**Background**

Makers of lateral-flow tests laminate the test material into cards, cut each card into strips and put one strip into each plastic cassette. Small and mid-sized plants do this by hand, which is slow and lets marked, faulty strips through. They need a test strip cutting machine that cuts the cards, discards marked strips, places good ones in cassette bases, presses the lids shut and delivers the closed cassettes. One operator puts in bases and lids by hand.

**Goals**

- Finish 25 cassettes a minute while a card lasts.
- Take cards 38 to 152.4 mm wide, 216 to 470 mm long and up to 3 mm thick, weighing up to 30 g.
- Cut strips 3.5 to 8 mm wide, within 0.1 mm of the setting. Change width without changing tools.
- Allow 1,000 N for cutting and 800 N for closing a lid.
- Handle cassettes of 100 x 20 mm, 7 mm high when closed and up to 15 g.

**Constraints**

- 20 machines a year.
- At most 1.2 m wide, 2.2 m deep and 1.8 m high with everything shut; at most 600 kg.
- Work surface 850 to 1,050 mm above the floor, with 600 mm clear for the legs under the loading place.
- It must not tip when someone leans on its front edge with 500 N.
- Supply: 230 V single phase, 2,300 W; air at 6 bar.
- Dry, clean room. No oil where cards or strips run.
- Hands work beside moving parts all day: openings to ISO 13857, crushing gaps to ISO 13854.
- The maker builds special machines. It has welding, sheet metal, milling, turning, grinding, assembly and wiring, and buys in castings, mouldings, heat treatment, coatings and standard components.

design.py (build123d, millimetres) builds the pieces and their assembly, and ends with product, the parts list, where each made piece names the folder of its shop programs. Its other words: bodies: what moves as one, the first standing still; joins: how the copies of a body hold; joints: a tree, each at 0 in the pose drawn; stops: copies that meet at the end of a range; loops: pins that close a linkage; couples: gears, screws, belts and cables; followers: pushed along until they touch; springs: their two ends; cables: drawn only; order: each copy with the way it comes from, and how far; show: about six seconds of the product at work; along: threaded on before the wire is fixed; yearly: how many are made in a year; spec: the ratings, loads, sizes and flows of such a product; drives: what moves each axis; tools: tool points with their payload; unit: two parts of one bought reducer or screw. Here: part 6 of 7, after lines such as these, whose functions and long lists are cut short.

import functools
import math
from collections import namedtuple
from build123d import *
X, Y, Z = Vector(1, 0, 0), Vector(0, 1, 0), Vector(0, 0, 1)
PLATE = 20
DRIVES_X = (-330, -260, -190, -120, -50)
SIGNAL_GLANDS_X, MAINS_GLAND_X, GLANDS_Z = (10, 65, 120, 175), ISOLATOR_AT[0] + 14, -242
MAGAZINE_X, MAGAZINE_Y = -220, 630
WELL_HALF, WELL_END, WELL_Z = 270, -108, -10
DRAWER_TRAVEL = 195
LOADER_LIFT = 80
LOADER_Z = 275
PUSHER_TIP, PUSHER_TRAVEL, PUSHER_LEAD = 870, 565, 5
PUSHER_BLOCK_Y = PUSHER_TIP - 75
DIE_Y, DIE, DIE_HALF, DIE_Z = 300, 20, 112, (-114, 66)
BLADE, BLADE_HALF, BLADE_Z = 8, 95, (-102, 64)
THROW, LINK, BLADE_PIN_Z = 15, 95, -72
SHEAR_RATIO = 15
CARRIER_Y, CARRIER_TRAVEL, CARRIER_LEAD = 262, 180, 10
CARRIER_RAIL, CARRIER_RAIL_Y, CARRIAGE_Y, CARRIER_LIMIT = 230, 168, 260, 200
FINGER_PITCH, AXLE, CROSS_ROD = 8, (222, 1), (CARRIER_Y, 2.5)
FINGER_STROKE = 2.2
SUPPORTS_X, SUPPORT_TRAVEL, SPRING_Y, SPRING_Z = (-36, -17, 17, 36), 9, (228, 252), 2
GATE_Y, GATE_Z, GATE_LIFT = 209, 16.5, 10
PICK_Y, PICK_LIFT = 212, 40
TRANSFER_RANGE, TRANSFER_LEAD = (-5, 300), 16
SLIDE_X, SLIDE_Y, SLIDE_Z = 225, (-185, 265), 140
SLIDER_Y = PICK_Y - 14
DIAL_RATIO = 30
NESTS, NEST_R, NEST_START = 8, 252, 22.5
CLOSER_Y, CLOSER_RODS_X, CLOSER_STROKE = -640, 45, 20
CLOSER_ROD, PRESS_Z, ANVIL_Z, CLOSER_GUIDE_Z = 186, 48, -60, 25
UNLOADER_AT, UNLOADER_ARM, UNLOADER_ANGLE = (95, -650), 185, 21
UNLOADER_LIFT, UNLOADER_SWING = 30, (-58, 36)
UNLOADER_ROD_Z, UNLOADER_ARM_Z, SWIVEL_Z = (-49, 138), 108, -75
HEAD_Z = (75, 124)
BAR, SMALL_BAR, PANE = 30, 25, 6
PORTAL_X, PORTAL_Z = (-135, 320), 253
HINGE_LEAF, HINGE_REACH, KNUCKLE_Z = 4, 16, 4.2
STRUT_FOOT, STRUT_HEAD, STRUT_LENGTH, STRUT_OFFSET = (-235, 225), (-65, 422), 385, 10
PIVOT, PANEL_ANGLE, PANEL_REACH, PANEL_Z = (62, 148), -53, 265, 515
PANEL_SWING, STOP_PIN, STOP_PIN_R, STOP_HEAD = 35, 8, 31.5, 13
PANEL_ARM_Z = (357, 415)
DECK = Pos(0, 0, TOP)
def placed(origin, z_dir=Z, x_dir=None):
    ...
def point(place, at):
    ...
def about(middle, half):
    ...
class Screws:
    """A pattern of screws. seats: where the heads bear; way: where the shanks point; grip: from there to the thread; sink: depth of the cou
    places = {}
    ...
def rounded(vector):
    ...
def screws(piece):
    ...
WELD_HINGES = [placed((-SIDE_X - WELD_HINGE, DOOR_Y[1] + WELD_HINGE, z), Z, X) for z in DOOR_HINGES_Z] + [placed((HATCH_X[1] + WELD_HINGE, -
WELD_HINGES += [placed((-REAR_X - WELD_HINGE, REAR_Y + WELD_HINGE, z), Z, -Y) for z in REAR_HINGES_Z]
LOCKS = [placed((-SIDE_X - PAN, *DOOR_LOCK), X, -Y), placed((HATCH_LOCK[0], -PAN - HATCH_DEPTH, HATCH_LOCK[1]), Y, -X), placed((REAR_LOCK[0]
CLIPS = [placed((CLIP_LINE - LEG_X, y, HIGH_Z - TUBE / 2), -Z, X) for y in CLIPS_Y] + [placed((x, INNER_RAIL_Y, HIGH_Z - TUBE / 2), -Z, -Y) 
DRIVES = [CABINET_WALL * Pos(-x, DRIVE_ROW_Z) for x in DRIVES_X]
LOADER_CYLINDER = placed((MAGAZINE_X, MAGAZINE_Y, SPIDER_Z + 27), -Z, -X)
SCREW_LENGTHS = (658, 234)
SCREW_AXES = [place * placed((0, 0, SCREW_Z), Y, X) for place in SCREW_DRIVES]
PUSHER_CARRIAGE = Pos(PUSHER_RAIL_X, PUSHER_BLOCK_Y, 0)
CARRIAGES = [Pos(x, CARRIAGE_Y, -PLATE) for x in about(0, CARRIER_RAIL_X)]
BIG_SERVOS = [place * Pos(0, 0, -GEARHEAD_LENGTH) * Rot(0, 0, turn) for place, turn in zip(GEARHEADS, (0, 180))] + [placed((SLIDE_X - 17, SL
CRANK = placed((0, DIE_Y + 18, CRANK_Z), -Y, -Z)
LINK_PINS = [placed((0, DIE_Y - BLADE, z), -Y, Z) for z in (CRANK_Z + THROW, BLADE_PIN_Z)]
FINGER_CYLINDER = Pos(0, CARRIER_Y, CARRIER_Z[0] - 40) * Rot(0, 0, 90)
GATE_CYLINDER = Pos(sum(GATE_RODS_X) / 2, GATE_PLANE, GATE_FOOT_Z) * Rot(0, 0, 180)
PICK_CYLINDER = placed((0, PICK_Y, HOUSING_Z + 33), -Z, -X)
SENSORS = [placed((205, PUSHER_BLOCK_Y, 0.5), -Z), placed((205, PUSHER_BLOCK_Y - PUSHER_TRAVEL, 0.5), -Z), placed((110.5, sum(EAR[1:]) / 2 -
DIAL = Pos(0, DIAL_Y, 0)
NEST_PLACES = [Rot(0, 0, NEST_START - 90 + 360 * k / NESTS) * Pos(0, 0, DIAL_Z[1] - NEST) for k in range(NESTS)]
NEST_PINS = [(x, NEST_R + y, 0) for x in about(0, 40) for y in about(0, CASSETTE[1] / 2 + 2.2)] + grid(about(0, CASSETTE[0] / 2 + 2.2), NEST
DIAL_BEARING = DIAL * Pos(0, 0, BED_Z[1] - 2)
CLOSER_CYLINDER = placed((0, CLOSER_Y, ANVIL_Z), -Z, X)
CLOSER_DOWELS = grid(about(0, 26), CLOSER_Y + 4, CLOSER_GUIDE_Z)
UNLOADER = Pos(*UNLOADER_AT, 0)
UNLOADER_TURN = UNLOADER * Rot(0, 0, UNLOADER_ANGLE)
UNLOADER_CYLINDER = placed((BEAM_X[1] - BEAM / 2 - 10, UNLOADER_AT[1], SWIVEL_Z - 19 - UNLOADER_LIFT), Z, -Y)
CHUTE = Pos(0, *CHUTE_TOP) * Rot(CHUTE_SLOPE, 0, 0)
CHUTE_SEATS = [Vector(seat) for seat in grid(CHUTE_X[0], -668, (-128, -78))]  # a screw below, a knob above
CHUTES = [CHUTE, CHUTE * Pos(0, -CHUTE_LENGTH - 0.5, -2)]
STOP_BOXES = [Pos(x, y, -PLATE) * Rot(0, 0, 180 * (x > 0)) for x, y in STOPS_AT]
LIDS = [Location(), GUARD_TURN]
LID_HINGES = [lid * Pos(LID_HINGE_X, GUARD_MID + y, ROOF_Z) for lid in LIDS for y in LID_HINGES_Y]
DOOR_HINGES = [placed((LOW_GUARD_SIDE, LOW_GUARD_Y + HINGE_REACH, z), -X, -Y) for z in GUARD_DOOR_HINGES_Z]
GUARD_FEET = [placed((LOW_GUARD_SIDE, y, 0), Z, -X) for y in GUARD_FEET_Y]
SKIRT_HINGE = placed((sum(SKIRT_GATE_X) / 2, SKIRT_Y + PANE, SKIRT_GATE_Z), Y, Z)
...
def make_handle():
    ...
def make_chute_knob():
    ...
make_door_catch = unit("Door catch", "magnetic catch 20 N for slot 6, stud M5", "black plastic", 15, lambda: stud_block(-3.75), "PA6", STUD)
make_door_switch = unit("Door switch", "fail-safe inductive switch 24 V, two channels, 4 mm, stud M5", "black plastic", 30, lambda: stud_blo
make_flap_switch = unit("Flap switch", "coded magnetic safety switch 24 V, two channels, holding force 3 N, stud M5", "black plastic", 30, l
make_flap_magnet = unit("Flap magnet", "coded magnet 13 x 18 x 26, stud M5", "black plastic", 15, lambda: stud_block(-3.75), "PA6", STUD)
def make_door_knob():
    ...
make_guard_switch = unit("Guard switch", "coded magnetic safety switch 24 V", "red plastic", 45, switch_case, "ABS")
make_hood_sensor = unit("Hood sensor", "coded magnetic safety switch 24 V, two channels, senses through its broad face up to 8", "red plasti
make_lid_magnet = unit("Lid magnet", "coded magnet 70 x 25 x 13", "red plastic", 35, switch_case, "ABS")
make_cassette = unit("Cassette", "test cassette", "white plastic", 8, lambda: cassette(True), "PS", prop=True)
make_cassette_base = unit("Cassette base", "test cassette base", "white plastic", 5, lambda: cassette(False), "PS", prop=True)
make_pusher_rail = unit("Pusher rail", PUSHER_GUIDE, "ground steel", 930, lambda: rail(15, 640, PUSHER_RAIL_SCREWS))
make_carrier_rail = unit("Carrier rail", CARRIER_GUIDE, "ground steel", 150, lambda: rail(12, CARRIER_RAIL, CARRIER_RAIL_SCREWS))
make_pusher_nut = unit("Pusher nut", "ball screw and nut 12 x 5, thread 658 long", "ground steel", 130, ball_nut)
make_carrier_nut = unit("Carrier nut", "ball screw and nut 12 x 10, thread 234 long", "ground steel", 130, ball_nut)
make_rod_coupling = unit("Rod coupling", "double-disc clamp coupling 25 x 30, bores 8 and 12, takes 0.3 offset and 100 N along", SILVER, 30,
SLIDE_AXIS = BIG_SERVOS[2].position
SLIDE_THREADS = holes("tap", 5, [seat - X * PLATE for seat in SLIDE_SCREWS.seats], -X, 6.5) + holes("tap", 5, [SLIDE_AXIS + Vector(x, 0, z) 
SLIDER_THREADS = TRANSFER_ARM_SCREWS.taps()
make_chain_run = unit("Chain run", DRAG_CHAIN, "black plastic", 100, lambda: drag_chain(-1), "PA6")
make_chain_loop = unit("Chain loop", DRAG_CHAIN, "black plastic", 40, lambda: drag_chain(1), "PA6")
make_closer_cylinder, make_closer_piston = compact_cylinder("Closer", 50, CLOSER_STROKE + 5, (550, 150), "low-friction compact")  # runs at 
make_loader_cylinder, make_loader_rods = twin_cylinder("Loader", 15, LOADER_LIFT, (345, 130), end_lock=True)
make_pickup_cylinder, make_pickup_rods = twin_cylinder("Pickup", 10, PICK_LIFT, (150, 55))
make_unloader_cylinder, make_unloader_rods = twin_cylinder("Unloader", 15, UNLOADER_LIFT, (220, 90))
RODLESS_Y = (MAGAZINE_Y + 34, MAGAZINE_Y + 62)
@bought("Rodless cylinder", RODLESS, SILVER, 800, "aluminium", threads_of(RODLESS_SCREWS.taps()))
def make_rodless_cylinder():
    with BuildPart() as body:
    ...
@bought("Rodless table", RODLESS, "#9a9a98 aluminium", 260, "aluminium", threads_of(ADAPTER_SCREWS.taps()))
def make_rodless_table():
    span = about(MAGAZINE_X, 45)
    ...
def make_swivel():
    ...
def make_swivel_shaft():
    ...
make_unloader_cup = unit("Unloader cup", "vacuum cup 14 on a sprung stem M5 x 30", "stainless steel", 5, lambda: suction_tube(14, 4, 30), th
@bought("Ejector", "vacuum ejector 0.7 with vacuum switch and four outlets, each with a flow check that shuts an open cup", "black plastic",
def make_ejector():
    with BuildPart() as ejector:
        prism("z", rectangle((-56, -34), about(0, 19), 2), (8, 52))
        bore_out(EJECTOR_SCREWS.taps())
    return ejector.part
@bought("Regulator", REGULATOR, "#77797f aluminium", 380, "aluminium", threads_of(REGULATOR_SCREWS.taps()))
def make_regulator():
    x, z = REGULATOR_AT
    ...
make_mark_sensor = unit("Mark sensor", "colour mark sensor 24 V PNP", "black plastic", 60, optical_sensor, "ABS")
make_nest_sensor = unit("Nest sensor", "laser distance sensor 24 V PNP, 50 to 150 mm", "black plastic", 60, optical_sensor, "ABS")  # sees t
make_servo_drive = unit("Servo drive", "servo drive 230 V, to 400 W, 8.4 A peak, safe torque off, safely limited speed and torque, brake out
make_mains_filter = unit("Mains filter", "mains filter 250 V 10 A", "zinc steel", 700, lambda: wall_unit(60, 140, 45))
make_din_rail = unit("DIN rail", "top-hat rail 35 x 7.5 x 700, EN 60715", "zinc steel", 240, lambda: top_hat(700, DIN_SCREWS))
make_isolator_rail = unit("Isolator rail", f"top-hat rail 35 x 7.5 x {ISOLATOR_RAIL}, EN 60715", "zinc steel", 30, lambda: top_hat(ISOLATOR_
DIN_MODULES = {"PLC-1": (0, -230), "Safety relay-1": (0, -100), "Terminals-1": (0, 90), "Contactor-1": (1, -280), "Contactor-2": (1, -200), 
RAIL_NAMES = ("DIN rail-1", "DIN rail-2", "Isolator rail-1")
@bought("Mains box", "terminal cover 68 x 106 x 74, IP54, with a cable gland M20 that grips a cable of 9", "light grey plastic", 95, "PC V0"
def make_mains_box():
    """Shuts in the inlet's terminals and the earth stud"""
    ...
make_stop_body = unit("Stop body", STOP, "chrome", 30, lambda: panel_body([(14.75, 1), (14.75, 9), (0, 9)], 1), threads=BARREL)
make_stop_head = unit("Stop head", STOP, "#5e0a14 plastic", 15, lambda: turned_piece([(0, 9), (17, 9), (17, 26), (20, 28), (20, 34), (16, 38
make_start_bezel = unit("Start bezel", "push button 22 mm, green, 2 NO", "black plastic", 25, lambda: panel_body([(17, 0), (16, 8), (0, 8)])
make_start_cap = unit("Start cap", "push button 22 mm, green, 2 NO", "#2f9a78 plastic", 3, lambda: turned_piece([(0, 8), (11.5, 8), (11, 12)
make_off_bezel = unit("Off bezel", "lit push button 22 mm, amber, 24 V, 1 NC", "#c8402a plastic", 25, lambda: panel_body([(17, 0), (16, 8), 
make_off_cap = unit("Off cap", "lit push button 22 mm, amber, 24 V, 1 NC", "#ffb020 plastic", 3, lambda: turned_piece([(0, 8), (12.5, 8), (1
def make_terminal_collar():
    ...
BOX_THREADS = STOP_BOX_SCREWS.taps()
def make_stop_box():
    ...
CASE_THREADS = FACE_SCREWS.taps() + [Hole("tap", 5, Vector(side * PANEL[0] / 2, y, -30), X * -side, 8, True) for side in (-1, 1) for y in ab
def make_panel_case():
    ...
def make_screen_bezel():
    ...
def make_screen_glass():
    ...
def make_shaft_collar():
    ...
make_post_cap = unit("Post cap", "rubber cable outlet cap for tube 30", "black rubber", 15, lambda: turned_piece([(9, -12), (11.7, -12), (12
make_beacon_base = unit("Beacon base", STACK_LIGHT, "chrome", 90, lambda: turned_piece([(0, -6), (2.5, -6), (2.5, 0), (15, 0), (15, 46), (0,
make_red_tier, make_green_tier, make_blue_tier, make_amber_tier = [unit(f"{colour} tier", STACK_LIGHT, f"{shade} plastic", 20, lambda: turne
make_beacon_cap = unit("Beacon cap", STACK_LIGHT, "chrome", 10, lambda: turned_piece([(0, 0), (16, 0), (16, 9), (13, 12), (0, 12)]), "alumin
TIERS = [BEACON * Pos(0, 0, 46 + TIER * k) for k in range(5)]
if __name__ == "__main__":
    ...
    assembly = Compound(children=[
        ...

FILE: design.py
        *[DECK * DIAL * NEST_PLACES[k] * make_cassette() for k in CLOSED_NESTS],  # Cassette
        *[DECK * DIAL * NEST_PLACES[k] * make_cassette_base() for k in LOADED_NESTS],  # Cassette base

        DECK * make_anvil(),  # Anvil-1
        *[DECK * place * make_jack_nut() for place in JACK_NUTS],  # Jack nut
        DECK * make_backing_pad(),  # Backing pad-1
        *[DECK * Pos(x, y, -PLATE - 12) * make_closer_dowel() for x, y, _ in CLOSER_DOWELS],  # Closer dowel
        DECK * make_closer_guide(),  # Closer guide-1
        *[DECK * place * make_plain_bush() for place in BUSHES_16],  # Plain bush
        DECK * CLOSER_CYLINDER * make_closer_cylinder(),  # Closer cylinder-1
        DECK * CLOSER_CYLINDER * make_closer_piston(),  # Closer piston-1
        DECK * make_closer_yoke(),  # Closer yoke-1
        *[DECK * Pos(x, CLOSER_Y, PRESS_Z - CLOSER_ROD) * make_closer_rod() for x in about(0, CLOSER_RODS_X)],  # Closer rod
        DECK * make_press_arm(),  # Press arm-1
        DECK * make_press_cushion(),  # Press cushion-1
        DECK * make_press_pad(),  # Press pad-1
        DECK * make_hood_front(),  # Hood front-1
        DECK * make_hood_side(),  # Hood side-1
        DECK * make_hood_back(),  # Hood back-1
        DECK * make_hood_top(),  # Hood top-1
        DECK * make_hood_flap(),  # Hood flap-1
        DECK * make_flap_top(),  # Flap top-1
        DECK * make_hood_post(),  # Hood post-1
        DECK * make_hood_bar(),  # Hood bar-1
        DECK * make_hood_sill(),  # Hood sill-1
        DECK * make_hood_cheek(),  # Hood cheek-1
        DECK * make_hood_return(),  # Hood return-1
        DECK * make_sensor_bracket(),  # Sensor bracket-1
        DECK * make_switch_bracket(),  # Switch bracket-1
        DECK * HOOD_SENSOR * make_hood_sensor(),  # Hood sensor-1
        *[DECK * place * make_tie_mount() for place in TIE_MOUNTS],  # Tie mount
        DECK * UNLOADER * make_unloader_block(),  # Unloader block-1
        DECK * UNLOADER_CYLINDER * make_unloader_cylinder(),  # Unloader cylinder-1
        DECK * UNLOADER_CYLINDER * Pos(0, 0, UNLOADER_LIFT) * make_unloader_rods(),  # Unloader rods-1
        DECK * UNLOADER * make_swivel_plate(),  # Swivel plate-1
        DECK * UNLOADER * make_swivel(),  # Swivel-1
        DECK * UNLOADER * make_swivel_shaft(),  # Swivel shaft-1
        DECK * UNLOADER * Pos(0, 0, UNLOADER_ROD_Z[0] - 15) * make_rod_coupling(),  # Rod coupling-1
        DECK * UNLOADER_TURN * Pos(0, 0, UNLOADER_ROD_Z[0]) * make_unloader_rod(),  # Unloader rod-1
        DECK * UNLOADER_TURN * make_unloader_arm(),  # Unloader arm-1
        DECK * UNLOADER_TURN * make_unloader_head(),  # Unloader head-1
        DECK * UNLOADER_TURN * Pos(UNLOADER_ARM, 0, HEAD_Z[0]) * make_unloader_cup(),  # Unloader cup-1
        *[DECK * place * make_chute() for place in CHUTES],  # Chute
        DECK * placed(CHUTE_SEATS[1], X) * make_chute_knob(),  # Chute knob-1
        DECK * make_chute_bracket(),  # Chute bracket-1
        *[DECK * place * make_stop_box() for place in STOP_BOXES],  # Stop box
        *[DECK * place * make_stop_disc() for place in STOPS],  # Stop disc
        *[DECK * place * make_stop_body() for place in STOPS],  # Stop body
        *[DECK * place * make_stop_head() for place in STOPS],  # Stop head
        *[DECK * place * make_terminal_collar() for place in PANEL_NUTS],  # Terminal collar

        *[DECK * place * make_corner_post() for place in CORNER_POSTS],  # Corner post
        DECK * HEADERS[0] * make_front_header(),  # Front header-1
        DECK * HEADERS[1] * make_rear_header(),  # Rear header-1
        DECK * REAR_RAIL * make_rear_rail(),  # Rear rail-1
        DECK * FRONT_RAILS[0] * make_left_foot_rail(),  # Left foot rail-1
        DECK * FRONT_RAILS[1] * make_right_foot_rail(),  # Right foot rail-1
        DECK * PORTAL_POSTS[0] * make_left_portal_post(),  # Left portal post-1
        DECK * PORTAL_POSTS[1] * make_right_portal_post(),  # Right portal post-1
        DECK * LINTEL * make_lintel(),  # Lintel-1
        DECK * MULLIONS[0] * make_front_mullion(),  # Front mullion-1
        DECK * MULLIONS[1] * make_rear_mullion(),  # Rear mullion-1
        DECK * SPINE_PLACE * make_spine(),  # Spine-1
        *[DECK * place * make_front_sill() for place in SILLS[0]],  # Front sill
        *[DECK * place * make_rear_sill() for place in SILLS[1]],  # Rear sill
        *[DECK * place * make_long_sill() for place in SILLS[2]],  # Long sill
        *[DECK * place * make_lid_rail() for place in LID_RAILS],  # Lid rail
        *[DECK * place * make_lid_rib() for place in LID_RIBS],  # Lid rib
        *[DECK * place * make_lid_post() for place in LID_POSTS],  # Lid post
        *[DECK * place * make_low_side_rail() for place in LOW_SIDES],  # Low side rail
        *[DECK * place * make_low_front_rail() for place in LOW_FRONTS],  # Low front rail
        DECK * LOW_POSTS[0] * make_left_low_post(),  # Left low post-1
        DECK * LOW_POSTS[1] * make_right_low_post(),  # Right low post-1

        *[DECK * cube_place(*corner) * make_cube() for corner in END_CUBES + PORTAL_CUBES + LID_CUBES],  # Cube
        *[DECK * cube_place(*corner) * make_small_cube() for corner in LOW_CUBES],  # Small cube
        *[DECK * place * make_slot_nut() for places in SLOT_NUTS.values() for place in places],  # Slot nut
        DECK * make_front_left_pane(),  # Front left pane-1
        DECK * make_front_right_pane(),  # Front right pane-1
        DECK * make_rear_left_pane(),  # Rear left pane-1
        DECK * make_rear_right_pane(),  # Rear right pane-1
        *[DECK * lid * make_lid_top_pane() for lid in LIDS],  # Lid top pane
        *[DECK * lid * make_lid_side_pane() for lid in LIDS],  # Lid side pane
        DECK * make_low_top_pane(),  # Low top pane-1
        DECK * make_low_front_pane(),  # Low front pane-1
        DECK * make_low_side_pane(),  # Low side pane-1
        DECK * make_front_left_gasket(),  # Front left gasket-1
        DECK * make_front_right_gasket(),  # Front right gasket-1
        DECK * make_rear_left_gasket(),  # Rear left gasket-1
        DECK * make_rear_right_gasket(),  # Rear right gasket-1
        *[DECK * lid * make_lid_top_gasket() for lid in LIDS],  # Lid top gasket
        *[DECK * lid * make_lid_side_gasket() for lid in LIDS],  # Lid side gasket
        DECK * make_low_top_gasket(),  # Low top gasket-1
        DECK * make_low_front_gasket(),  # Low front gasket-1
        DECK * make_low_side_gasket(),  # Low side gasket-1
        DECK * make_front_skirt(),  # Front skirt-1
        DECK * make_skirt_flap(),  # Skirt flap-1
        DECK * FLAP_SWITCH * make_flap_switch(),  # Flap switch-1
        DECK * FLAP_MAGNET * make_flap_magnet(),  # Flap magnet-1
        DECK * make_left_skirt(),  # Left skirt-1
        DECK * make_right_skirt(),  # Right skirt-1
        *[DECK * place * make_pane_grommet() for place in PANE_GROMMETS],  # Pane grommet
        DECK * make_guard_door(),  # Guard door-1
        *[DECK * place * make_guard_foot() for place in GUARD_FEET],  # Guard foot
        *[DECK * place * make_fixed_leaf() for place in LID_HINGES + HOOD_HINGES],  # Fixed leaf
        *[DECK * place * make_lid_leaf() for place in LID_HINGES + FLAP_HINGES],  # Lid leaf
        *[DECK * place * make_post_leaf() for place in DOOR_HINGES + [SKIRT_HINGE] + FRONT_HINGES],  # Post leaf
        *[DECK * place * make_door_leaf() for place in DOOR_HINGES + [SKIRT_HINGE] + FRONT_HINGES],  # Door leaf
        *[DECK * place * Pos(-HINGE_REACH, 0, -PANE - 4.7) * make_door_nut() for place in DOOR_HINGES + [SKIRT_HINGE]],  # Door nut
        *[DECK * place * make_door_knob() for place in KNOBS],  # Door knob
        *[DECK * place * make_door_catch() for place in CATCHES[::2]],  # Door catch
        DECK * CATCHES[1] * make_door_switch(),  # Door switch-1
        *[DECK * place * make_handle() for place in HANDLES],  # Handle
        *[DECK * place * make_guard_switch() for place in LID_SWITCHES[::2]],  # Guard switch
        *[DECK * place * make_lid_magnet() for place in LID_SWITCHES[1::2] + [HOOD_MAGNET]],  # Lid magnet
        *[DECK * place * make_strut_arm() for place in STRUT_ARMS],  # Strut arm
        *[DECK * place * make_strut_lug() for place in STRUT_LUGS],  # Strut lug
        *[DECK * place * make_strut_rod() for place in STRUT_FEET],  # Strut rod
        *[DECK * place * make_strut_tube() for place in STRUT_HEADS],  # Strut tube
        *[DECK * place * make_shoulder_screw() for place in STRUT_FEET + STRUT_HEADS],  # Shoulder screw
        DECK * BEACON * make_beacon_base(),  # Beacon base-1
        DECK * TIERS[0] * make_red_tier(),  # Red tier-1
        DECK * TIERS[1] * make_green_tier(),  # Green tier-1
        DECK * TIERS[2] * make_blue_tier(),  # Blue tier-1
        DECK * TIERS[3] * make_amber_tier(),  # Amber tier-1
        DECK * TIERS[4] * make_beacon_cap(),  # Beacon cap-1

        DECK * make_pivot_bracket(),  # Pivot bracket-1
        *[DECK * Pos(at) * make_stop_pin() for at in STOP_PINS],  # Stop pin
        DECK * Pos(*PIVOT) * make_pivot_post(),  # Pivot post-1
        DECK * Pos(*PIVOT, PANEL_ARM_Z[0] - 2) * make_thrust_washer(),  # Thrust washer-1
        DECK * Pos(*PIVOT, PANEL_ARM_Z[1]) * make_wave_washer(),  # Wave washer-1
        DECK * Pos(*PIVOT, PANEL_ARM_Z[1] + 2) * make_shaft_collar(),  # Shaft collar-1
        DECK * Pos(*PIVOT, PIVOT_Z[1]) * make_post_cap(),  # Post cap-1
        DECK * PANEL_TURN * make_panel_arm(),  # Panel arm-1
        DECK * PANEL_TURN * CLAMP * make_drag_screw(),  # Drag screw-1
        DECK * PANEL_FACE * make_panel_case(),  # Panel case-1
        DECK * PANEL_FACE * Pos(*CASE_HOLE) * make_case_grommet(),  # Case grommet-1
        DECK * PANEL_FACE * make_panel_face(),  # Panel face-1
        DECK * PANEL_FACE * make_screen_bezel(),  # Screen bezel-1
        DECK * PANEL_FACE * make_screen_glass(),  # Screen glass-1
        DECK * BUTTONS[0] * make_start_bezel(),  # Start bezel-1
        DECK * BUTTONS[0] * make_start_cap(),  # Start cap-1
        DECK * BUTTONS[1] * make_off_bezel(),  # Off bezel-1
        DECK * BUTTONS[1] * make_off_cap(),  # Off cap-1

        *screws("Button screw M3x12"),  # Button screw M3x12
        *screws("Button screw M4x6"),  # Button screw M4x6
        *screws("Button screw M4x8"),  # Button screw M4x8
        *screws("Button screw M4x12"),  # Button screw M4x12
        *screws("Button screw M4x16"),  # Button screw M4x16
        *screws("Button screw M4x20"),  # Button screw M4x20
        *screws("Button screw M5x8"),  # Button screw M5x8
        *screws("Button screw M5x10"),  # Button screw M5x10
        *screws("Button screw M5x12"),  # Button screw M5x12
        *screws("Button screw M5x16"),  # Button screw M5x16
        *screws("Button screw M6x12"),  # Button screw M6x12
        *screws("Button screw M6x16"),  # Button screw M6x16
        *screws("Button screw M6x30"),  # Button screw M6x30
        *screws("Button screw M6x35"),  # Button screw M6x35
        *screws("Button screw M6x60"),  # Button screw M6x60
        *screws("Cap screw M3x8"),  # Cap screw M3x8
        *screws("Cap screw M3x10"),  # Cap screw M3x10
        *screws("Cap screw M4x12"),  # Cap screw M4x12
        *screws("Cap screw M4x16"),  # Cap screw M4x16
        *screws("Cap screw M4x20"),  # Cap screw M4x20
        *screws("Cap screw M4x25"),  # Cap screw M4x25
        *screws("Cap screw M4x30"),  # Cap screw M4x30
        *screws("Cap screw M5x12"),  # Cap screw M5x12
        *screws("Cap screw M5x16"),  # Cap screw M5x16
        *screws("Cap screw M5x20"),  # Cap screw M5x20
        *screws("Cap screw M5x25"),  # Cap screw M5x25
        *screws("Cap screw M5x30"),  # Cap screw M5x30
        *screws("Cap screw M5x45"),  # Cap screw M5x45
        *screws("Cap screw M6x12"),  # Cap screw M6x12
        *screws("Cap screw M6x16"),  # Cap screw M6x16
        *screws("Cap screw M6x25"),  # Cap screw M6x25
        *screws("Cap screw M6x35"),  # Cap screw M6x35
        *screws("Cap screw M6x40"),  # Cap screw M6x40
        *screws("Cap screw M6x50"),  # Cap screw M6x50
        *screws("Cap screw M8x10"),  # Cap screw M8x10
        *screws("Cap screw M8x20"),  # Cap screw M8x20
        *screws("Cap screw M8x25"),  # Cap screw M8x25
        *screws("Cap screw M8x30"),  # Cap screw M8x30
        *screws("Cap screw M8x35"),  # Cap screw M8x35
        *screws("Cap screw M8x40"),  # Cap screw M8x40
        *screws("Cap screw M10x20"),  # Cap screw M10x20
        *screws("Cap screw M10x30"),  # Cap screw M10x30
        *screws("Flat screw M4x12"),  # Flat screw M4x12
        *screws("Flat screw M4x30"),  # Flat screw M4x30
        *screws("Flat screw M5x16"),  # Flat screw M5x16
        *screws("Flat screw M6x20"),  # Flat screw M6x20
        *screws("Flat screw M6x30"),  # Flat screw M6x30
        *screws("Flat screw M8x30"),  # Flat screw M8x30
        *screws("Set screw M5x10"),  # Set screw M5x10
        *screws("Set screw M8x35"),  # Set screw M8x35
        *screws("Set screw M8x60"),  # Set screw M8x60
    ])


# ---- How it moves and goes together


def each(name, *numbers):
    return [f"{name}-{n}" for n in numbers]


def upto(name, last, first=1):
    return each(name, *range(first, last + 1))

def named(*items):
    """Copies from names, lists of copies and screw patterns. A bare name is its first copy."""
    found = []
    for item in items:
        found += item.names() if isinstance(item, Screws) else named(*item) if isinstance(item, list) else [item if item.rpartition("-")[2].isdigit() else f"{item}-1"]
    return found


def world(at, place=Location()):
    return rounded(point(DECK * place, at))


def heading(place, way):
    return point(place, way) - place.position


def nuts_in(holder):
    holders = [name for name, places in SLOT_NUTS.items() for _ in places]
    return [f"Slot nut-{k + 1}" for k, name in enumerate(holders) if name == holder]


def cube_screws(*corners):
    return [pattern for k in corners for pattern in CUBE_SCREWS[k]]


def lid_copies(k):
    pair, corners = (2 * k, 2 * k + 1), range(6 + 6 * k, 12 + 6 * k)
    return named(upto("Lid rail", 3 * k + 3, 3 * k + 1), [f"Lid leaf-{n + 1}" for n in LID_LEAVES[k]], [f"{name}-{n + 1}" for name in ("Lid rib", "Lid post", "Strut lug") for n in pair], [f"{name}-{k + 1}" for name in ("Lid top pane", "Lid side pane", "Lid top gasket", "Lid side gasket", "Handle")],
                 [f"Cube-{n + 1}" for n in corners], cube_screws(*corners), nuts_in(f"Lid rail-{3 * k + 1}"), nuts_in(f"Lid rail-{3 * k + 3}"), f"Lid magnet-{k + 1}", each("Shoulder screw", 2 * k + 5, 2 * k + 6),
                 LID_LEAF_SCREWS.names(*LID_LEAVES[k]), HANDLE_SCREWS.names(k), LID_SWITCH_SCREWS.names(2 * k + 1), STRUT_LUG_SCREWS.names(*pair))


def spindle_copies(screw, n):
    return named(screw, [f"{name}-{n}" for name in ("Thrust bearing inner", "End bearing inner", "Screw lock nut", "Coupling", "Screw rotor")])


LID_NAMES = ("near lid", "far lid")
SUPPORTS = range(1, len(SUPPORTS_X) + 1)
CABINET_GROMMETS = named(upto("Cabinet grommet", len(SIGNAL_GLANDS_X)), upto("Motor grommet", len(DRIVES_X)), "Valve grommet", "Mains grommet")
PANES = {"Front left": 1, "Front right": 1, "Rear left": 1, "Rear right": 1, "Lid top": 2, "Lid side": 2, "Low top": 1, "Low front": 1, "Low side": 1}
BODIES = {
    "frame": named("Deck"),
    "door": named("Door", each("Hinge eye half", 1, 2), "Door lock", "Lock nut-1"),
    "door lock": named("Door lock plug", "Lock cam-1", CAM_SCREWS.names(0)),
    "hatch": named("Hatch", each("Hinge eye half", 3, 4), "Hatch lock", "Lock nut-2"),
    "hatch lock": named("Hatch lock plug", "Lock cam-2", CAM_SCREWS.names(1)),
    "rear door": named("Rear panel", each("Hinge eye half", 5, 6), "Door lock-2", "Lock nut-3", "Door seal", "Isolator handle", ISOLATOR_HANDLE_SCREWS),
    "rear lock": named("Door lock plug-2", "Lock cam-3", CAM_SCREWS.names(2)),
    **{name: lid_copies(k) for k, name in enumerate(LID_NAMES)},
    **{f"strut {part} {n}": [f"Strut {part}-{n}"] for n in (1, 2, 3, 4) for part in ("rod", "tube")},
    "guard door": named("Guard door", upto("Door leaf", 2), upto("Door nut", 2), upto("Door knob", 3), DOOR_LEAF_SCREWS.names(0, 1), KNOB_SCREWS),
    "skirt flap": named("Skirt flap", "Door leaf-3", "Door nut-3", "Flap magnet", DOOR_LEAF_SCREWS.names(2)),
    "hood flap": named("Hood flap", "Flap top", "Switch bracket", "Lid magnet-3", [f"Lid leaf-{n + 1}" for n in LAST_LEAVES], LID_LEAF_SCREWS.names(*LAST_LEAVES), SWITCH_BRACKET_SCREWS, HOOD_SENSOR_SCREWS.names(0)),
    "hood": named("Hood front", "Hood side", "Hood back", "Hood top", "Sensor bracket", "Hood sensor", "Tie mount-1", each("Door leaf", 4, 5), LID_LEAF_SCREWS.names(*HOOD_LEAVES), HOOD_TOP_SCREWS, SENSOR_BRACKET_SCREWS, HOOD_SENSOR_SCREWS.names(1)),
    "panel": named("Panel arm", SWING_STOP, "Drag screw", "Panel case", "Case grommet", "Panel face", "Screen bezel", "Screen glass", "Start bezel", "Start cap", "Off bezel", "Off cap", "Stop disc-3", "Stop body-3", "Stop head-3", upto("Terminal collar", 5, 3), each("Handle", 3, 4),
                   HANDLE_SCREWS.names(2, 3), PANEL_ARM_SCREWS, FACE_SCREWS, SCREEN_SCREWS),
    "drawer": named("Tray", "Lock armature", ARMATURE_SCREWS, upto("Tail pin", 2), "Drawer front", upto("Drawer pull", 2), upto("Fence", 2), upto("Clamp lever", 4), nuts_in("Tray-1"), "Card stack", DRAWER_FRONT_SCREWS, DRAWER_HANDLE_SCREWS),
    "loader slide": named("Rodless table", "Loader adapter", "Loader cylinder", ADAPTER_SCREWS, TWIN_SCREWS.names(0)),
    "loader head": named("Loader rods", "Spider", upto("Loader stem", 4), "Ejector", SPIDER_SCREWS.names(0), EJECTOR_SCREWS),
    "pusher": named("Pusher carriage", "Nut block", "Pusher nut", "Pusher arm", "Pusher finger", NUT_BLOCK_SCREWS, NUT_SCREWS.names(0), PUSHER_ARM_SCREWS, PUSHER_FINGER_SCREWS),
    "pusher screw": spindle_copies("Pusher screw", 1),
    "crank": named("Shear output", "Crank", "Crank bearing inner", "Link pin-1", "Link washer-1", LINK_SCREWS.names(0), CRANK_SET_SCREW),
    "shear rotor": named("Shear rotor", "Shear input"),
    "link": named("Link", upto("Needle bearing", 2)),
    "blade": named("Blade", "Link pin-2", "Link washer-2", LINK_SCREWS.names(1)),
    "carrier": named("Carrier", upto("Carrier carriage", 2), "Platen", "Nut bracket", upto("Bracket dowel", 2), "Carrier nut", "Finger cylinder", "Finger axle", upto("Support spring", len(SUPPORTS_X)), CARRIAGE_SCREWS, NUT_BRACKET_SCREWS, NUT_SCREWS.names(1), FINGER_CYLINDER_SCREWS, PLATEN_SCREWS),
    "carrier screw": spindle_copies("Carrier screw", 2),
    "finger piston": named("Finger piston", "Rod clevis"),
    "fingers": named(upto("Finger", 3), "Cross rod"),
    **{f"support {n}": [f"Support-{n}"] for n in SUPPORTS},
    "gate": named("Gate", upto("Gate rod", 2), "Gate yoke", "Gate piston", GATE_SCREWS, YOKE_SCREWS, GATE_ROD_SCREW),
    "transfer": named("Slider", "Transfer arm", "Distributor", "Pickup cylinder", "Nest sensor", "Chain bracket", "Chain loop", TRANSFER_ARM_SCREWS, PICK_CYLINDER_SCREWS, SENSOR_SCREWS.names(1), CHAIN_BRACKET_SCREWS, CHAIN_SCREWS.names(1)),
    "transfer screw": named("Slide screw", "Transfer rotor"),
    "pickup": named("Pickup rods", "Vacuum housing", upto("Pickup tube", 2), upto("Hose fitting", 2), HOUSING_SCREWS),
    "dial": named("Dial output", "Dial bearing inner", "Dial spindle", "Locking bush", "Dial hub", "Dial ring", "Ring dowel", "Centre disc", upto("Nest", NESTS), upto("Nest pin", NESTS * len(NEST_PINS)), upto("Nest dowel", 2 * NESTS),
                  upto("Cassette", len(CLOSED_NESTS)), upto("Cassette base", len(LOADED_NESTS)), HUB_SCREWS, RING_SCREWS, DISC_SCREWS, NEST_SCREWS),
    "dial rotor": named("Dial rotor", "Dial input"),
    "closer": named("Closer piston", "Closer yoke", upto("Closer rod", 2), "Press arm", "Press cushion", "Press pad", "Jack nut-3", HEIGHT_SCREW, CLOSER_ROD_SCREW, CLOSER_YOKE_SCREWS, PRESS_ARM_SCREWS, PAD_SCREWS, PRESS_FACE_SCREWS),
    "unloader slide": named("Unloader rods", "Swivel plate", "Swivel", SPIDER_SCREWS.names(1), SWIVEL_SCREWS),
    "unloader arm": named("Swivel shaft", "Rod coupling", "Unloader rod", "Unloader arm", "Unloader head", "Unloader cup", "Hose fitting-3", each("Tie mount", 2, 3), ARM_SET_SCREWS, HEAD_SCREWS),
}


def joined(how, *pairs):
    """Each copy on the left of a pair is joined to each on its right."""
    return [[a, b, how] for left, right in pairs for a in named(left) for b in named(right)]


JOINS = [
    *joined("weld", *[(f"Foot plate-{n}", f"Leg-{n}") for n in (1, 2, 3, 4)], (each("Side rail", 1, 3), each("Leg", 1, 3)), (each("Side rail", 2, 4), each("Leg", 2, 4)),
            (each("Cross rail", 1, 3, 5), each("Leg", 1, 2)), (each("Cross rail", 2, 4), each("Leg", 3, 4)), ("Cross rail-6", each("Side rail", 3, 4)), ("Cross rail-7", each("Side rail", 1, 2)),
            (["Short post", upto("Beam post", 2), "Service plate"], each("Cross rail", 3, 5)), ("Inlet block", ["Short post", "Cross rail-5"]), ([each("Frame tab", 1, 2, 5), "Sensor tab"], "Leg-1"), (each("Frame tab", 3, 4), "Leg-2"),
            (each("Hinge pin half", 1, 2), "Leg-3"), (each("Hinge eye half", 1, 2), "Door"), (each("Hinge pin half", 3, 4), "Front panel"), (each("Hinge eye half", 3, 4), "Hatch"), ("Bin stand", ["Floor pan", "Bin tray"]), (upto("Chute", 2), "Chute bracket"),
            ("Frame tab-6", "Service plate"), ([upto("Cabinet corner", 4), "Cabinet keeper"], "Cabinet"), (each("Hinge pin half", 5, 6), "Leg-3"), (each("Hinge eye half", 5, 6), "Rear panel")),
    *joined("press", (each("Flanged bush", 1, 2), "Base plate"), (each("Flanged bush", 3, 4), "Unloader block"), (each("Plain bush", 1, 2), "Closer guide"), (each("Plain bush", 3, 4), "Anvil"), (upto("Needle bearing", 2), "Link"),
            ("End bearing inner-1", "Pusher screw"), ("End bearing inner-2", "Carrier screw"), ("Cross rod", upto("Finger", 3)),
            (upto("Nest dowel", 2 * NESTS), "Dial ring"), *[(upto("Nest pin", len(NEST_PINS) * (k + 1), len(NEST_PINS) * k + 1), f"Nest-{k + 1}") for k in range(NESTS)],
            ("Post cap", "Pivot post"), (upto("Stop pin", 2), "Pivot bracket"), ("Deck plug", "Deck"), (CABINET_GROMMETS, "Cabinet"), ("Crank bearing inner", "Crank"), ("Crank bearing outer", "Die holder"),
            (each("Beam dowel", 1, 2), "Left beam"), (each("Beam dowel", 3, 4), "Right beam"), (upto("Shear dowel", 4), "Die holder"),
            (each("Track dowel", 1, 2), "Blade track-1"), (each("Track dowel", 3, 4), "Blade track-2"), ("Ring dowel", "Dial hub"), (upto("Bracket dowel", 2), "Nut bracket"), (upto("Closer dowel", 2), "Anvil")),
    *joined("press", ("Locking bush", "Dial spindle")),  # its own screws spread it into the bore
    *joined("clamp", ("Coupling-1", ["Pusher screw", "Screw rotor-1"]), ("Coupling-2", ["Carrier screw", "Screw rotor-2"]), ("Shear input", "Shear rotor"), ("Dial input", "Dial rotor"), ("Slide screw", "Transfer rotor"),
            ("Rod coupling", ["Swivel shaft", "Unloader rod"]), ("Locking bush", "Dial output"), *[(name, RAIL_NAMES[row]) for name, (row, _) in DIN_MODULES.items()]),
    *joined("glue", ("Hood side", ["Hood front", "Hood back"]), ("Flap top", "Hood flap"), ("Hood return", "Hood cheek"), ("Door seal", "Rear panel"), ("Tie mount-1", "Hood top"), (each("Tie mount", 2, 3), "Unloader arm"),
            *[(f"{name} gasket-{n + 1}", f"{name} pane-{n + 1}") for name, count in PANES.items() for n in range(count)]),
    *joined("rests", ("Scrap bin", "Bin tray"), ("Backing pad", JACK_SCREWS), ("Card stack", "Tray"), *[(f"{name}-{n + 1}", f"Nest-{k + 1}") for name, nests in (("Cassette", CLOSED_NESTS), ("Cassette base", LOADED_NESTS)) for n, k in enumerate(nests)]),
]


def joint(kind, name, on, at, axis, span=None, moves=None, **more):
    return {"name": name, "type": kind, "on": on, "moves": moves or name, "at": world(at), "axis": rounded(axis), **({"range": list(span)} if span else {}), **more}


KNUCKLE = (0, 0, KNUCKLE_Z)
STRUT_EYE = (0, 0, 6)
JOINTS = [
    joint("hinge", "door", "frame", WELD_HINGES[0].position, -Z, (0, 145), after={"door lock": 90}, holds_by="hand"),
    joint("hinge", "door lock", "door", LOCKS[0].position, X, holds_by=["Door lock-1", "Door lock plug-1"]),
    joint("hinge", "hatch", "frame", WELD_HINGES[2].position, Z, (0, 145), after={"hatch lock": 90}, holds_by="hand"),
    joint("hinge", "hatch lock", "hatch", LOCKS[1].position, Y, holds_by=["Hatch lock-1", "Hatch lock plug-1"]),
    joint("hinge", "rear door", "frame", WELD_HINGES[4].position, Z, (0, 160), after={"rear lock": 90}, holds_by="hand"),
    joint("hinge", "rear lock", "rear door", LOCKS[2].position, -Y, holds_by=["Door lock-2", "Door lock plug-2"]),
    *[joint("hinge", name, "frame", point(LID_HINGES[LID_LEAVES[k][1]], KNUCKLE), heading(LIDS[k], Y), (0, 62), holds_by=[f"Strut rod-{2 * k + 1}", f"Strut tube-{2 * k + 1}"]) for k, name in enumerate(LID_NAMES)],
    *[joint("hinge", f"strut rod {k + 1}", "frame", point(foot, STRUT_EYE), heading(foot, Z)) for k, foot in enumerate(STRUT_FEET)],
    *[joint("slide", f"strut tube {k + 1}", f"strut rod {k + 1}", point(foot, STRUT_EYE), heading(foot, X), (0, STRUT_LENGTH - STRUT_WAY.length)) for k, foot in enumerate(STRUT_FEET)],
    joint("hinge", "guard door", "frame", point(DOOR_HINGES[0], KNUCKLE), Z, (0, 158), holds_by="hand"),  # two magnets keep it shut
    joint("hinge", "skirt flap", "frame", point(SKIRT_HINGE, KNUCKLE), X, (0, 103), holds_by="hand"),
    joint("hinge", "hood flap", "frame", point(HOOD_HINGES[0], KNUCKLE), -Y, (0, 60), holds_by="hand"),
    joint("hinge", "hood", "frame", point(FRONT_HINGES[0], KNUCKLE), X, (0, 145), holds_by="hand"),

    joint("hinge", "panel", "frame", (*PIVOT, PANEL_ARM_Z[0]), Z, about(0, PANEL_SWING), holds_by=["Drag screw-1", "Pivot post-1"]),
    joint("slide", "drawer", "frame", (MAGAZINE_X, MAGAZINE_Y, WELL_Z), -X, (0, DRAWER_TRAVEL)),
    joint("slide", "loader cross", "frame", (MAGAZINE_X, RODLESS_Y[0], LOADER_Z), X, (0, -MAGAZINE_X), "loader slide"),
    joint("slide", "loader lift", "loader slide", LOADER_CYLINDER.position, -Z, (0, LOADER_LIFT), "loader head", after={"loader cross": -MAGAZINE_X}),
    joint("slide", "pusher", "frame", PUSHER_CARRIAGE.position, -Y, (0, PUSHER_TRAVEL)),
    joint("hinge", "pusher screw", "frame", SCREW_AXES[0].position, Y),
    joint("hinge", "crank", "frame", CRANK.position, Y),
    joint("hinge", "shear rotor", "frame", BIG_SERVOS[0].position, Y),
    joint("hinge", "link", "crank", point(LINK_PINS[0], STRUT_EYE), Y),
    joint("slide", "blade", "frame", (0, DIE_Y - BLADE / 2, 0), -Z, (0, 2 * THROW)),
    joint("slide", "carrier", "frame", CARRIAGES[0].position, -Y, (0, CARRIER_TRAVEL)),
    joint("hinge", "carrier screw", "frame", SCREW_AXES[1].position, Y),
    joint("slide", "finger lift", "carrier", FINGER_CYLINDER.position, Z, (0, FINGER_STROKE), "finger piston"),
    joint("hinge", "fingers", "carrier", (0, *AXLE), X),
    *[joint("slide", f"support {k + 1}", "carrier", (x, CARRIER_Y, SPRING_Z), -Y, (0, SUPPORT_TRAVEL)) for k, x in enumerate(SUPPORTS_X)],
    joint("slide", "gate", "frame", GATE_CYLINDER.position, Z, (0, GATE_LIFT)),
    joint("slide", "transfer", "frame", (SLIDE_AXIS.X, SLIDER_Y, SLIDE_Z), -Y, TRANSFER_RANGE),
    joint("hinge", "transfer screw", "frame", SLIDE_AXIS, Y),
    joint("slide", "pickup", "transfer", PICK_CYLINDER.position, -Z, (0, PICK_LIFT)),
    joint("hinge", "dial", "frame", DIAL_BEARING.position, Z),
    joint("hinge", "dial rotor", "frame", BIG_SERVOS[1].position, Z),
    joint("slide", "closer", "frame", CLOSER_CYLINDER.position, -Z, (0, CLOSER_STROKE)),
    joint("slide", "unloader lift", "frame", UNLOADER_CYLINDER.position, -Z, (0, UNLOADER_LIFT), "unloader slide", after={"unloader swing": UNLOADER_SWING[1]}),
    joint("hinge", "unloader swing", "unloader slide", (*UNLOADER_AT, SWIVEL_Z), Z, UNLOADER_SWING, "unloader arm"),
]


def drive(name, fixed, moving, rated, peak, speed, brake=False):
    return {"joint": name, "by": named(fixed, moving), "rated": round(rated, 1), "peak": round(peak, 1), "speed": speed, "brake": brake}


def screw_drive(name, fixed, moving, torque, lead, limit=None):
    """3000 rpm, 90% efficient; at peak three times the torque, or the drive's limit."""
    force = 0.9 * 2000 * math.pi * torque / lead
    return drive(name, fixed, moving, force, limit or 3 * force, 50 * lead)


def air_drive(name, fixed, moving, bore, speed, pistons=1, bar=6, lock=False):
    force = pistons * bar / 10 * math.pi * bore ** 2 / 4
    return drive(name, fixed, moving, 0.8 * force, force, speed, lock)


DRIVEN = [
    air_drive("loader cross", "Rodless cylinder", "Rodless table", 16, 300),
    air_drive("loader lift", "Loader cylinder", "Loader rods", 15, 200, 2, lock=True),
    screw_drive("pusher", "Screw motor-1", "Screw rotor-1", 0.32, PUSHER_LEAD),
    drive("crank", "Shear motor", "Shear rotor", 0.94 * 1.27 * SHEAR_RATIO, 27, 18000 / SHEAR_RATIO, True),  # the peak is the drive's torque limit
    screw_drive("carrier", "Screw motor-2", "Screw rotor-2", 0.32, CARRIER_LEAD, CARRIER_LIMIT),
    air_drive("finger lift", "Finger cylinder", "Finger piston", 12, 50),
    air_drive("gate", "Gate cylinder", "Gate piston", 16, 100),
    screw_drive("transfer", "Transfer motor", "Transfer rotor", 0.64, TRANSFER_LEAD),
    air_drive("pickup", "Pickup cylinder", "Pickup rods", 10, 270, 2),
    drive("dial", "Dial motor", "Dial rotor", 0.75 * 0.64 * DIAL_RATIO, 15, 150, True),  # peak and speed are the drive's safe limits
    air_drive("closer", "Closer cylinder", "Closer piston", 50, 50),
    air_drive("unloader lift", "Unloader cylinder", "Unloader rods", 15, 150, 2, bar=2),
    drive("unloader swing", "Swivel", "Swivel shaft", 0.7, 0.8, 160),
]


def put(copies, way=None, travel=60, **more):
    """way: where it comes from, or a list of moves from its place outward."""
    names = [copies] if isinstance(copies, str) and copies.startswith("@") else named(copies)
    motion = {} if way is None else {"path": [rounded(move) for move in way]} if isinstance(way, list) else {"from": rounded(way), "travel": travel}
    return {"put": names, **motion, **more}


def in_turn(*steps):
    """Steps, lists of steps and screw patterns, one after another."""
    return [step for item in steps for step in (item.steps() if isinstance(item, Screws) else in_turn(*item) if isinstance(item, list) else [item])]


def built(name, way, travel, *steps):
    """A group that is built aside and then put in."""
    return [{"group": name, "steps": in_turn(*steps)}, put(f"@{name}", way, travel)]


def with_nuts(bar_name, along, length, way, travel=60):
    """A profile with its slot nuts slid in."""
    return built(f"{bar_name} with nuts", way, travel, put(bar_name), put(nuts_in(bar_name), along, length))


def screw_drive_steps(k, screw, nut, holder):
    n = k + 1
    return [put([screw, nut]), put(holder, -Y, SCREW_LENGTHS[k] + 20), NUT_SCREWS.steps(k), put([f"End bearing inner-{n}", f"End bearing outer-{n}"], -Y, 20), put(f"End block-{n}", -Y, 20),
            built(f"fixed end {n}", Y, 60, put(f"Motor block-{n}"), put([f"Thrust bearing inner-{n}", f"Thrust bearing outer-{n}"], -Y, 20), put(f"Retainer-{n}", -Y, 10), RETAINER_SCREWS.steps(k)),
            put(f"Screw lock nut-{n}", Y, 70), put(f"Coupling-{n}", Y, 50), put([f"Screw motor-{n}", f"Screw rotor-{n}"], Y, 30), SMALL_SERVO_SCREWS.steps(k)]


def rail_steps(pattern, k, carriage_name, shift):
    """The carriage is pushed aside for the screws under it."""
    step = pattern.steps(k)[0]
    under = [name for name, (seat, _) in zip(step["put"], pattern.lines([k])) if abs(seat.Y - shift[0]) < shift[1]]
    return [{**step, "put": under, "aside": {carriage_name: [0, -2 * shift[1], 0]}}, {**step, "put": [name for name in step["put"] if name not in under]}]


def lock_steps(k, name, n=1):
    inward = heading(LOCKS[k], Z)
    return [put([f"{name}-{n}", f"{name} plug-{n}"], -inward, 40), put(f"Lock nut-{k + 1}", inward, 40), put(f"Lock cam-{k + 1}", inward, 10), CAM_SCREWS.steps(k)]


def button_steps(place, parts, collar, disc=None):
    out = heading(place, Z)
    return ([put(disc, out, 10)] if disc else []) + [put(parts, out, 30), put(f"Terminal collar-{collar}", -out, 30)]


def sensor_steps(n, travel):
    back = heading(SENSORS[n - 1], Z)
    return [put(f"Proximity switch-{n}", back, travel), put(f"Sensor nut-{n}", back, 45)]


def stop_steps(n):
    return button_steps(STOPS[n - 1], [f"Stop body-{n}", f"Stop head-{n}"], n, f"Stop disc-{n}")


def lid_steps(k):
    out, along, first = heading(LIDS[k], -X), heading(LIDS[k], Y), 6 + 6 * k
    ends = [(2 * k + i, along * side) for i, side in enumerate((-1, 1))]
    return [[[put([f"Strut rod-{n + 1}", f"Strut tube-{n + 1}"], -way, 25), put(f"Strut lug-{n + 1}", Z, 40), put(each("Shoulder screw", n + 1, n + 5), -way, 25)] for n, way in ends],
            built(LID_NAMES[k], Z, 500, put(f"Lid rail-{3 * k + 2}"), put(f"Lid top pane-{k + 1}", -out, 20), put(f"Lid side pane-{k + 1}", -Z, 20),
                  with_nuts(f"Lid rail-{3 * k + 1}", along, LID_RAIL, -out, 20), with_nuts(f"Lid rail-{3 * k + 3}", along, LID_RAIL, -Z, 20),
                  [[put(f"Lid rib-{n + 1}", way, 20), put(f"Lid post-{n + 1}", way, 20), put(upto("Cube", first + 3 * i + 3, first + 3 * i + 1), way, 40)] for i, (n, way) in enumerate(ends)],
                  cube_screws(*range(first, first + 6)), put(f"Lid top gasket-{k + 1}", Z, 20), put(f"Lid side gasket-{k + 1}", out, 20), put(f"Handle-{k + 1}", out, 20), HANDLE_SCREWS.steps(k), put(f"Lid magnet-{k + 1}", -out, 20), LID_SWITCH_SCREWS.steps(2 * k + 1)),
            put([f"{leaf} leaf-{n + 1}" for leaf in ("Fixed", "Lid") for n in LID_LEAVES[k]], Z, 20), FIXED_LEAF_SCREWS.steps(*LID_LEAVES[k]), LID_LEAF_SCREWS.steps(*LID_LEAVES[k]), STRUT_LUG_SCREWS.steps(2 * k, 2 * k + 1)]

FRAME_STEPS = [
    put("Leg-1"), put(each("Side rail", 1, 3), -X), put("Leg-3", Y), put(upto("Cross rail", 7), X), put(each("Leg", 2, 4), X), put(each("Side rail", 2, 4), X), put(upto("Foot plate", 4), -Z, 20),
    put(["Short post", upto("Beam post", 2)], -Y), put(["Service plate", "Inlet block", upto("Frame tab", 4)], -Y, 40), put(["Frame tab-5", "Sensor tab"], -X, 20), put("Frame tab-6", Y, 20), put("Safety sensor-1", X, 40), put("Sensor nut-6", X, 45),
    put(upto("Cable clip", len(CLIPS)), -Z, 20), CLIP_SCREWS,
    put([upto("Hinge pin half", 2), upto("Hinge eye half", 2)], -X, 20), put("Door", -X, 30), lock_steps(0, "Door lock"),
    [built(f"foot {n}", -Z, 90, put(f"Levelling foot-{n}"), put(f"Foot nut-{n}", Z, 90)) for n in (1, 2, 3, 4)],
    put(["Regulator", "Gauge"], -Y, 20), REGULATOR_SCREWS, put("Air coupling", -Y, 20), put("Inlet fitting", Y, 20), button_steps(MAINS, "Mains inlet", 6), put("Inner guard", Y, 20), INNER_GUARD_SCREWS,
    put("Earth lug", Y, 10), EARTH_SCREW, put("Mains box", Y, 80), MAINS_BOX_SCREWS,
    built("floor", Y, 1050, put("Floor pan"), put("Bin stand", Z, 20), put("Bin tray", Z, 20)), FLOOR_SCREWS,
    built("cabinet", Y, 300, put("Cabinet"), put([upto("Cabinet corner", 4), "Cabinet keeper"], Y, 220), put(CABINET_GROMMETS, Y, 10),
          [built(f"row {row + 1}", Y, 220, put(hat), put([name for name, (on, _) in DIN_MODULES.items() if on == row], X, 700)) for row, hat in enumerate(RAIL_NAMES)], DIN_SCREWS, SHORT_RAIL_SCREWS,
          put([upto("Servo drive", len(DRIVES)), "Mains filter"], Y, 220), DRIVE_SCREWS, put(["Valve terminal", "Soft-start valve"], -Y, 20), VALVE_SCREWS, SOFT_START_SCREWS),
    CABINET_SCREWS, put(upto("Cabinet stay", 2), Y, 30), STAY_SCREWS, STAY_FOOT_SCREWS, put("Scrap bin", -Y, 350),
]
CUTTER_STEPS = [
    put("Base plate"), put(each("Flanged bush", 1, 2), Z, 30), put([upto("Carrier rail", 2), upto("Carrier carriage", 2)], Z, 20), [rail_steps(CARRIER_RAIL_SCREWS, k, f"Carrier carriage-{k + 1}", (CARRIAGE_Y, 28)) for k in (0, 1)],
    sensor_steps(3, 40), put(upto("Gate post", 2), -Z, 20), POST_TOP_SCREWS,
    built("shear", -Z, 130, put("Die holder"), put(upto("Shear dowel", 4), Y, 35), put("Cleat", Y, 30), HOLDER_SCREWS, put(["Crank bearing inner", "Crank bearing outer"], Y, 25), put("Crank", -Y, 45),
          put(["Shear gearbox", "Shear input", "Shear output"], Y, 50), GEARHEAD_SCREWS.steps(0), put(["Shear motor", "Shear rotor"], Y, 40), BIG_SERVO_SCREWS.steps(0),
          CRANK_SET_SCREW, sensor_steps(4, 50), put("Die", -Y, 30), put("Blade", -Y, 20),
          [built(f"track {n}", -Y, 20, put(f"Blade track-{n}"), put(each("Track dowel", 2 * n - 1, 2 * n), -Y, 30), put(upto("Gib spring", 8 * n, 8 * n - 7), Y, 20), put(f"Blade gib-{n}", Y, 20)) for n in (1, 2)], TRACK_BOLTS,
          built("link", -Y, 20, put("Link"), put(upto("Needle bearing", 2), -Y, 15)), put(upto("Link pin", 2), -Y, 20), put(upto("Link washer", 2), -Y, 10), LINK_SCREWS), CLEAT_SCREWS,
    built("carrier drive", -Z, 60, screw_drive_steps(1, "Carrier screw", "Carrier nut", "Nut bracket")), MOTOR_BLOCK_SCREWS.steps(1), END_BLOCK_SCREWS.steps(1),
    built("carrier", [-30 * Y, 120 * Z], 0, put("Carrier"), put(["Finger cylinder", "Finger piston"], -Z, 20), FINGER_CYLINDER_SCREWS,
          built("fingers", Z, 20, put("Rod clevis"), put("Finger-2", Z, 20), put("Cross rod", X, 30), put("Finger-1", -X, 10), put("Finger-3", X, 10), put("Finger axle", X, 50))), CARRIAGE_SCREWS, put(upto("Bracket dowel", 2), Z, 20), NUT_BRACKET_SCREWS,
    put(each("Support", *SUPPORTS), [-(SUPPORT_TRAVEL + 0.1) * Y, 80 * Z]), put(each("Support spring", *SUPPORTS), Z, 20), put("Platen", Z, 80), PLATEN_SCREWS, put("Strip cover", Z, 60), COVER_SCREWS,
    built("gate lift", -Z, 140, put(["Gate cylinder", "Gate piston"]), put("Gate yoke", Z, 20), GATE_ROD_SCREW, put(upto("Gate rod", 2), Z, 20), YOKE_SCREWS, put("Gate foot", -Z, 20), GATE_CYLINDER_SCREWS), POST_FOOT_SCREWS,
    put("Reject slide", -Y, 20), REJECT_SCREWS,
]
DECK_STEPS = [
    put("Deck"), built("cutter", -Z, 100, CUTTER_STEPS), BASE_SCREWS, put(upto("Deck grommet", len(CABLE_HOLES)), Z, 30), put("Deck plug", Z, 30), put("Gate", Z, 40), GATE_SCREWS,
    put("Track", Z, 20), TRACK_SCREWS, put("Mark sensor", Y, 20), SENSOR_SCREWS.steps(0),
    built("guides", [60 * Y, 40 * Z], 0, put(upto("Card guide", 2)), put(["Left hold-down", "Right hold-down"], Z, 10), HOLD_DOWN_SCREWS), put(upto("Guide knob", 4), Z, 20), sensor_steps(1, 30), sensor_steps(2, 30),
    put(["Pusher rail", "Pusher carriage"], Z, 30), rail_steps(PUSHER_RAIL_SCREWS, 0, "Pusher carriage-1", (PUSHER_BLOCK_Y, 45)),
    built("pusher drive", Z, 60, screw_drive_steps(0, "Pusher screw", "Pusher nut", "Nut block")), MOTOR_BLOCK_SCREWS.steps(0), END_BLOCK_SCREWS.steps(0), NUT_BLOCK_SCREWS,
    put("Pusher finger", Z, 20), put("Pusher arm", Z, 20), PUSHER_FINGER_SCREWS, PUSHER_ARM_SCREWS,
    put(["Loader post", "Transfer upright"], Z, 20), LOADER_POST_SCREWS, UPRIGHT_SCREWS,
    built("transfer", Z, 150, put(["Slide rail", "Slide screw", "Slider"]), put(["Transfer motor", "Transfer rotor"], Y, 40), BIG_SERVO_SCREWS.steps(2), put("Transfer arm", -X, 20), TRANSFER_ARM_SCREWS, put("Distributor", Z, 10),
          put(["Pickup cylinder", "Pickup rods"], -Y, 20), PICK_CYLINDER_SCREWS, put("Vacuum housing", -Z, 20), HOUSING_SCREWS, put(upto("Pickup tube", 2), -Z, 10), put(upto("Hose fitting", 2), -Y, 10),
          put("Nest sensor", -Y, 20), SENSOR_SCREWS.steps(1), put("Chain bracket", Z, 20), CHAIN_BRACKET_SCREWS), SLIDE_SCREWS,
    put("Chain tray", X, 20), CHAIN_TRAY_SCREWS, put(["Chain run", "Chain loop"], X, 50), CHAIN_SCREWS,
    built("loader", Z, 250, put(["Rodless cylinder", "Rodless table"]), put("Loader beam", Y, 20), RODLESS_SCREWS, put("Loader adapter", -Y, 20), ADAPTER_SCREWS, put(["Loader cylinder", "Loader rods"], -Y, 20), TWIN_SCREWS.steps(0),
          put("Spider", -Z, 20), SPIDER_SCREWS.steps(0), put("Ejector", Z, 20), EJECTOR_SCREWS, put(upto("Loader stem", 4), -Z, 55)), LOADER_BEAM_SCREWS,
]
DRAWER_STEPS = [
    put("Well floor", -X, 400), WELL_SCREWS, DRAWER_STOP,
    built("drawer", [20 * Z, -400 * X], 0, put("Tray"), put(upto("Tail pin", 2), Z, 20), built("drawer front", Z, 20, put("Drawer front"), put(upto("Drawer pull", 2), -X, 20), DRAWER_HANDLE_SCREWS, put("Lock armature", X, 20), ARMATURE_SCREWS), DRAWER_FRONT_SCREWS,
          put(nuts_in("Tray-1"), -Z, 15), put(upto("Fence", 2), Z, 20), put(upto("Clamp lever", 4), Z, 25), put("Card stack", Z, 50)),
    put(upto("Gib", 2), -X, 400), GIB_SCREWS, put("Drawer lock", Z, 60), DRAWER_LOCK_SCREWS,
]
DIAL_STEPS = [
    put(["Left beam", "Right beam"], -Y, 220), put(upto("Beam shim", 2), -Y, 60), BEAM_SCREWS, put(each("Beam dowel", 1, 2), -X, 30), put(each("Beam dowel", 3, 4), X, 30), BEAM_PLUG_SCREW, put(upto("Beam grommet", 2), X, 20),
    built("dial drive", Z, 240, put("Dial bed"), put(["Dial gearbox", "Dial input", "Dial output"], -Z, 50), GEARHEAD_SCREWS.steps(1), put(["Dial motor", "Dial rotor"], -Z, 40), BIG_SERVO_SCREWS.steps(1),
          put(["Dial bearing outer", "Dial bearing inner"], Z, 30), BEARING_SCREWS, built("spindle", Z, 40, put("Dial spindle"), put("Locking bush", Z, 40)), sensor_steps(5, 60)), BED_SCREWS,
    built("unloader drive", -X, 60, put(["Unloader cylinder", "Unloader rods"]), put("Swivel plate", Z, 20), SPIDER_SCREWS.steps(1), put(["Swivel", "Swivel shaft"], -Z, 30), SWIVEL_SCREWS, put("Rod coupling", Z, 20)), TWIN_SCREWS.steps(1),
    put("Chute bracket", X, 20), CHUTE_SCREW, put("Chute knob", X, 20),
    built("wing", [20 * Z, -720 * Y], 0, put("Wing"), put(upto("Wing grommet", 2), Z, 30),
          built("press", -Z, 90, put("Anvil"), put(each("Plain bush", 3, 4), Z, 30), put(upto("Closer dowel", 2), Z, 20), JACK_SCREWS, put(upto("Jack nut", 2), -Z, 20), put("Backing pad", Z, 10),
                put(["Closer cylinder", "Closer piston"], -Z, 20), CLOSER_CYLINDER_SCREWS, put("Closer yoke", -Z, 20), CLOSER_ROD_SCREW, put("Closer valve", -X, 20), CLOSER_VALVE_SCREWS),
          built("press guide", Z, 30, put("Closer guide"), put(each("Plain bush", 1, 2), Z, 30)), CLOSER_GUIDE_SCREWS, put(upto("Closer rod", 2), Z, 180), CLOSER_YOKE_SCREWS,
          built("unloader guide", Z, 20, put("Unloader block"), put("Flanged bush-3", Z, 30), put("Flanged bush-4", -Z, 30)), UNLOADER_BLOCK_SCREWS, put("Hood post", Z, 20), HOOD_FOOT_SCREWS,
          stop_steps(1), stop_steps(2), put(upto("Stop box", 2), -Z, 50), STOP_BOX_SCREWS), WING_SCREWS,
    put("Dial hub", Z, 40), HUB_SCREWS, put("Ring dowel", Z, 20), put("Dial ring", [70 * Z, -800 * X]), RING_SCREWS, put("Centre disc", Z, 20), DISC_SCREWS, put(upto("Nest dowel", 2 * NESTS), Z, 15),
    [built(f"nest {k + 1}", Z, 20, put(f"Nest-{k + 1}"), put(upto("Nest pin", len(NEST_PINS) * (k + 1), len(NEST_PINS) * k + 1), Z, 15)) for k in range(NESTS)], NEST_SCREWS,
    put([upto("Cassette", len(CLOSED_NESTS)), upto("Cassette base", len(LOADED_NESTS))], Z, 15),
    built("press arm", Z, 20, put("Press arm"), PRESS_FACE_SCREWS, put("Press cushion", -Z, 10), put("Press pad", -Z, 20), PAD_SCREWS), PRESS_ARM_SCREWS, HEIGHT_SCREW, put("Jack nut-3", Z, 20), put("Unloader rod", Z, 120),
    built("unloader arm", Z, 60, put("Unloader arm"), put("Unloader head", heading(UNLOADER_TURN, X), 20), HEAD_SCREWS, put("Unloader cup", -Z, 10), put("Hose fitting-3", Z, 10), put(each("Tie mount", 2, 3), Z, 10)), ARM_SET_SCREWS,
    built("hood entry", Z, 110, put("Hood bar"), built("hood cheek", Y, 40, put("Hood cheek"), put("Hood return", -Y, 20)), CHEEK_SCREWS,
          built("hood flap", -X, 50, put("Hood flap"), put("Flap top", Z, 10), put("Switch bracket", Z, 20), SWITCH_BRACKET_SCREWS, put("Lid magnet-3", X, 20), HOOD_SENSOR_SCREWS.steps(0)),
          put([f"{leaf} leaf-{n + 1}" for leaf in ("Fixed", "Lid") for n in LAST_LEAVES], -Z, 40), FIXED_LEAF_SCREWS.steps(*HOOD_LEAVES), LID_LEAF_SCREWS.steps(*LAST_LEAVES)), HOOD_POST_SCREWS,
    put("Hood sill", -Y, 20), HOOD_SCREWS,
    built("hood", Z, 110, put("Hood front"), put("Hood side", Y, 20), put("Hood back", Y, 20), put("Hood top", Z, 20), HOOD_TOP_SCREWS, put("Sensor bracket", Z, 20), SENSOR_BRACKET_SCREWS, put("Hood sensor", -X, 20), HOOD_SENSOR_SCREWS.steps(1), put("Tie mount-1", Z, 10)),
    put([each("Post leaf", 4, 5), each("Door leaf", 4, 5)], -Y, 20), FIXED_LEAF_SCREWS.steps(*FRONT_LEAVES), LID_LEAF_SCREWS.steps(*HOOD_LEAVES),
    put(upto("Chute", 2), heading(CHUTE, -Y), 330),
]
GUARD_STEPS = [
    built("rear wall", Z, 60, put("Rear rail"), put("Rear mullion", Z, 20), REAR_MULLION_SCREW, put("Corner post-3", -X, 20), put("Corner post-4", X, 20), POST_SCREWS.steps(2, 3)), REAR_RAIL_SCREWS,
    built("front wall", Z, 260, put("Left foot rail"), put("Corner post-1", -X, 20), with_nuts("Left portal post-1", Z, PORTAL_Z, X, 20), put("Cube-5", Z, 20),
          built("lintel", X, 20, put("Lintel"), put("Front mullion", Z, 20), LINTEL_SCREW), put("Cube-6", X, 20), put("Right portal post", -Z, 20), put("Right foot rail", X, 20), put("Corner post-2", X, 20),
          POST_SCREWS.steps(0, 1), PORTAL_SCREWS, CUBE_SCREWS[4][:2], CUBE_SCREWS[5][:2]), FRONT_RAIL_SCREWS,
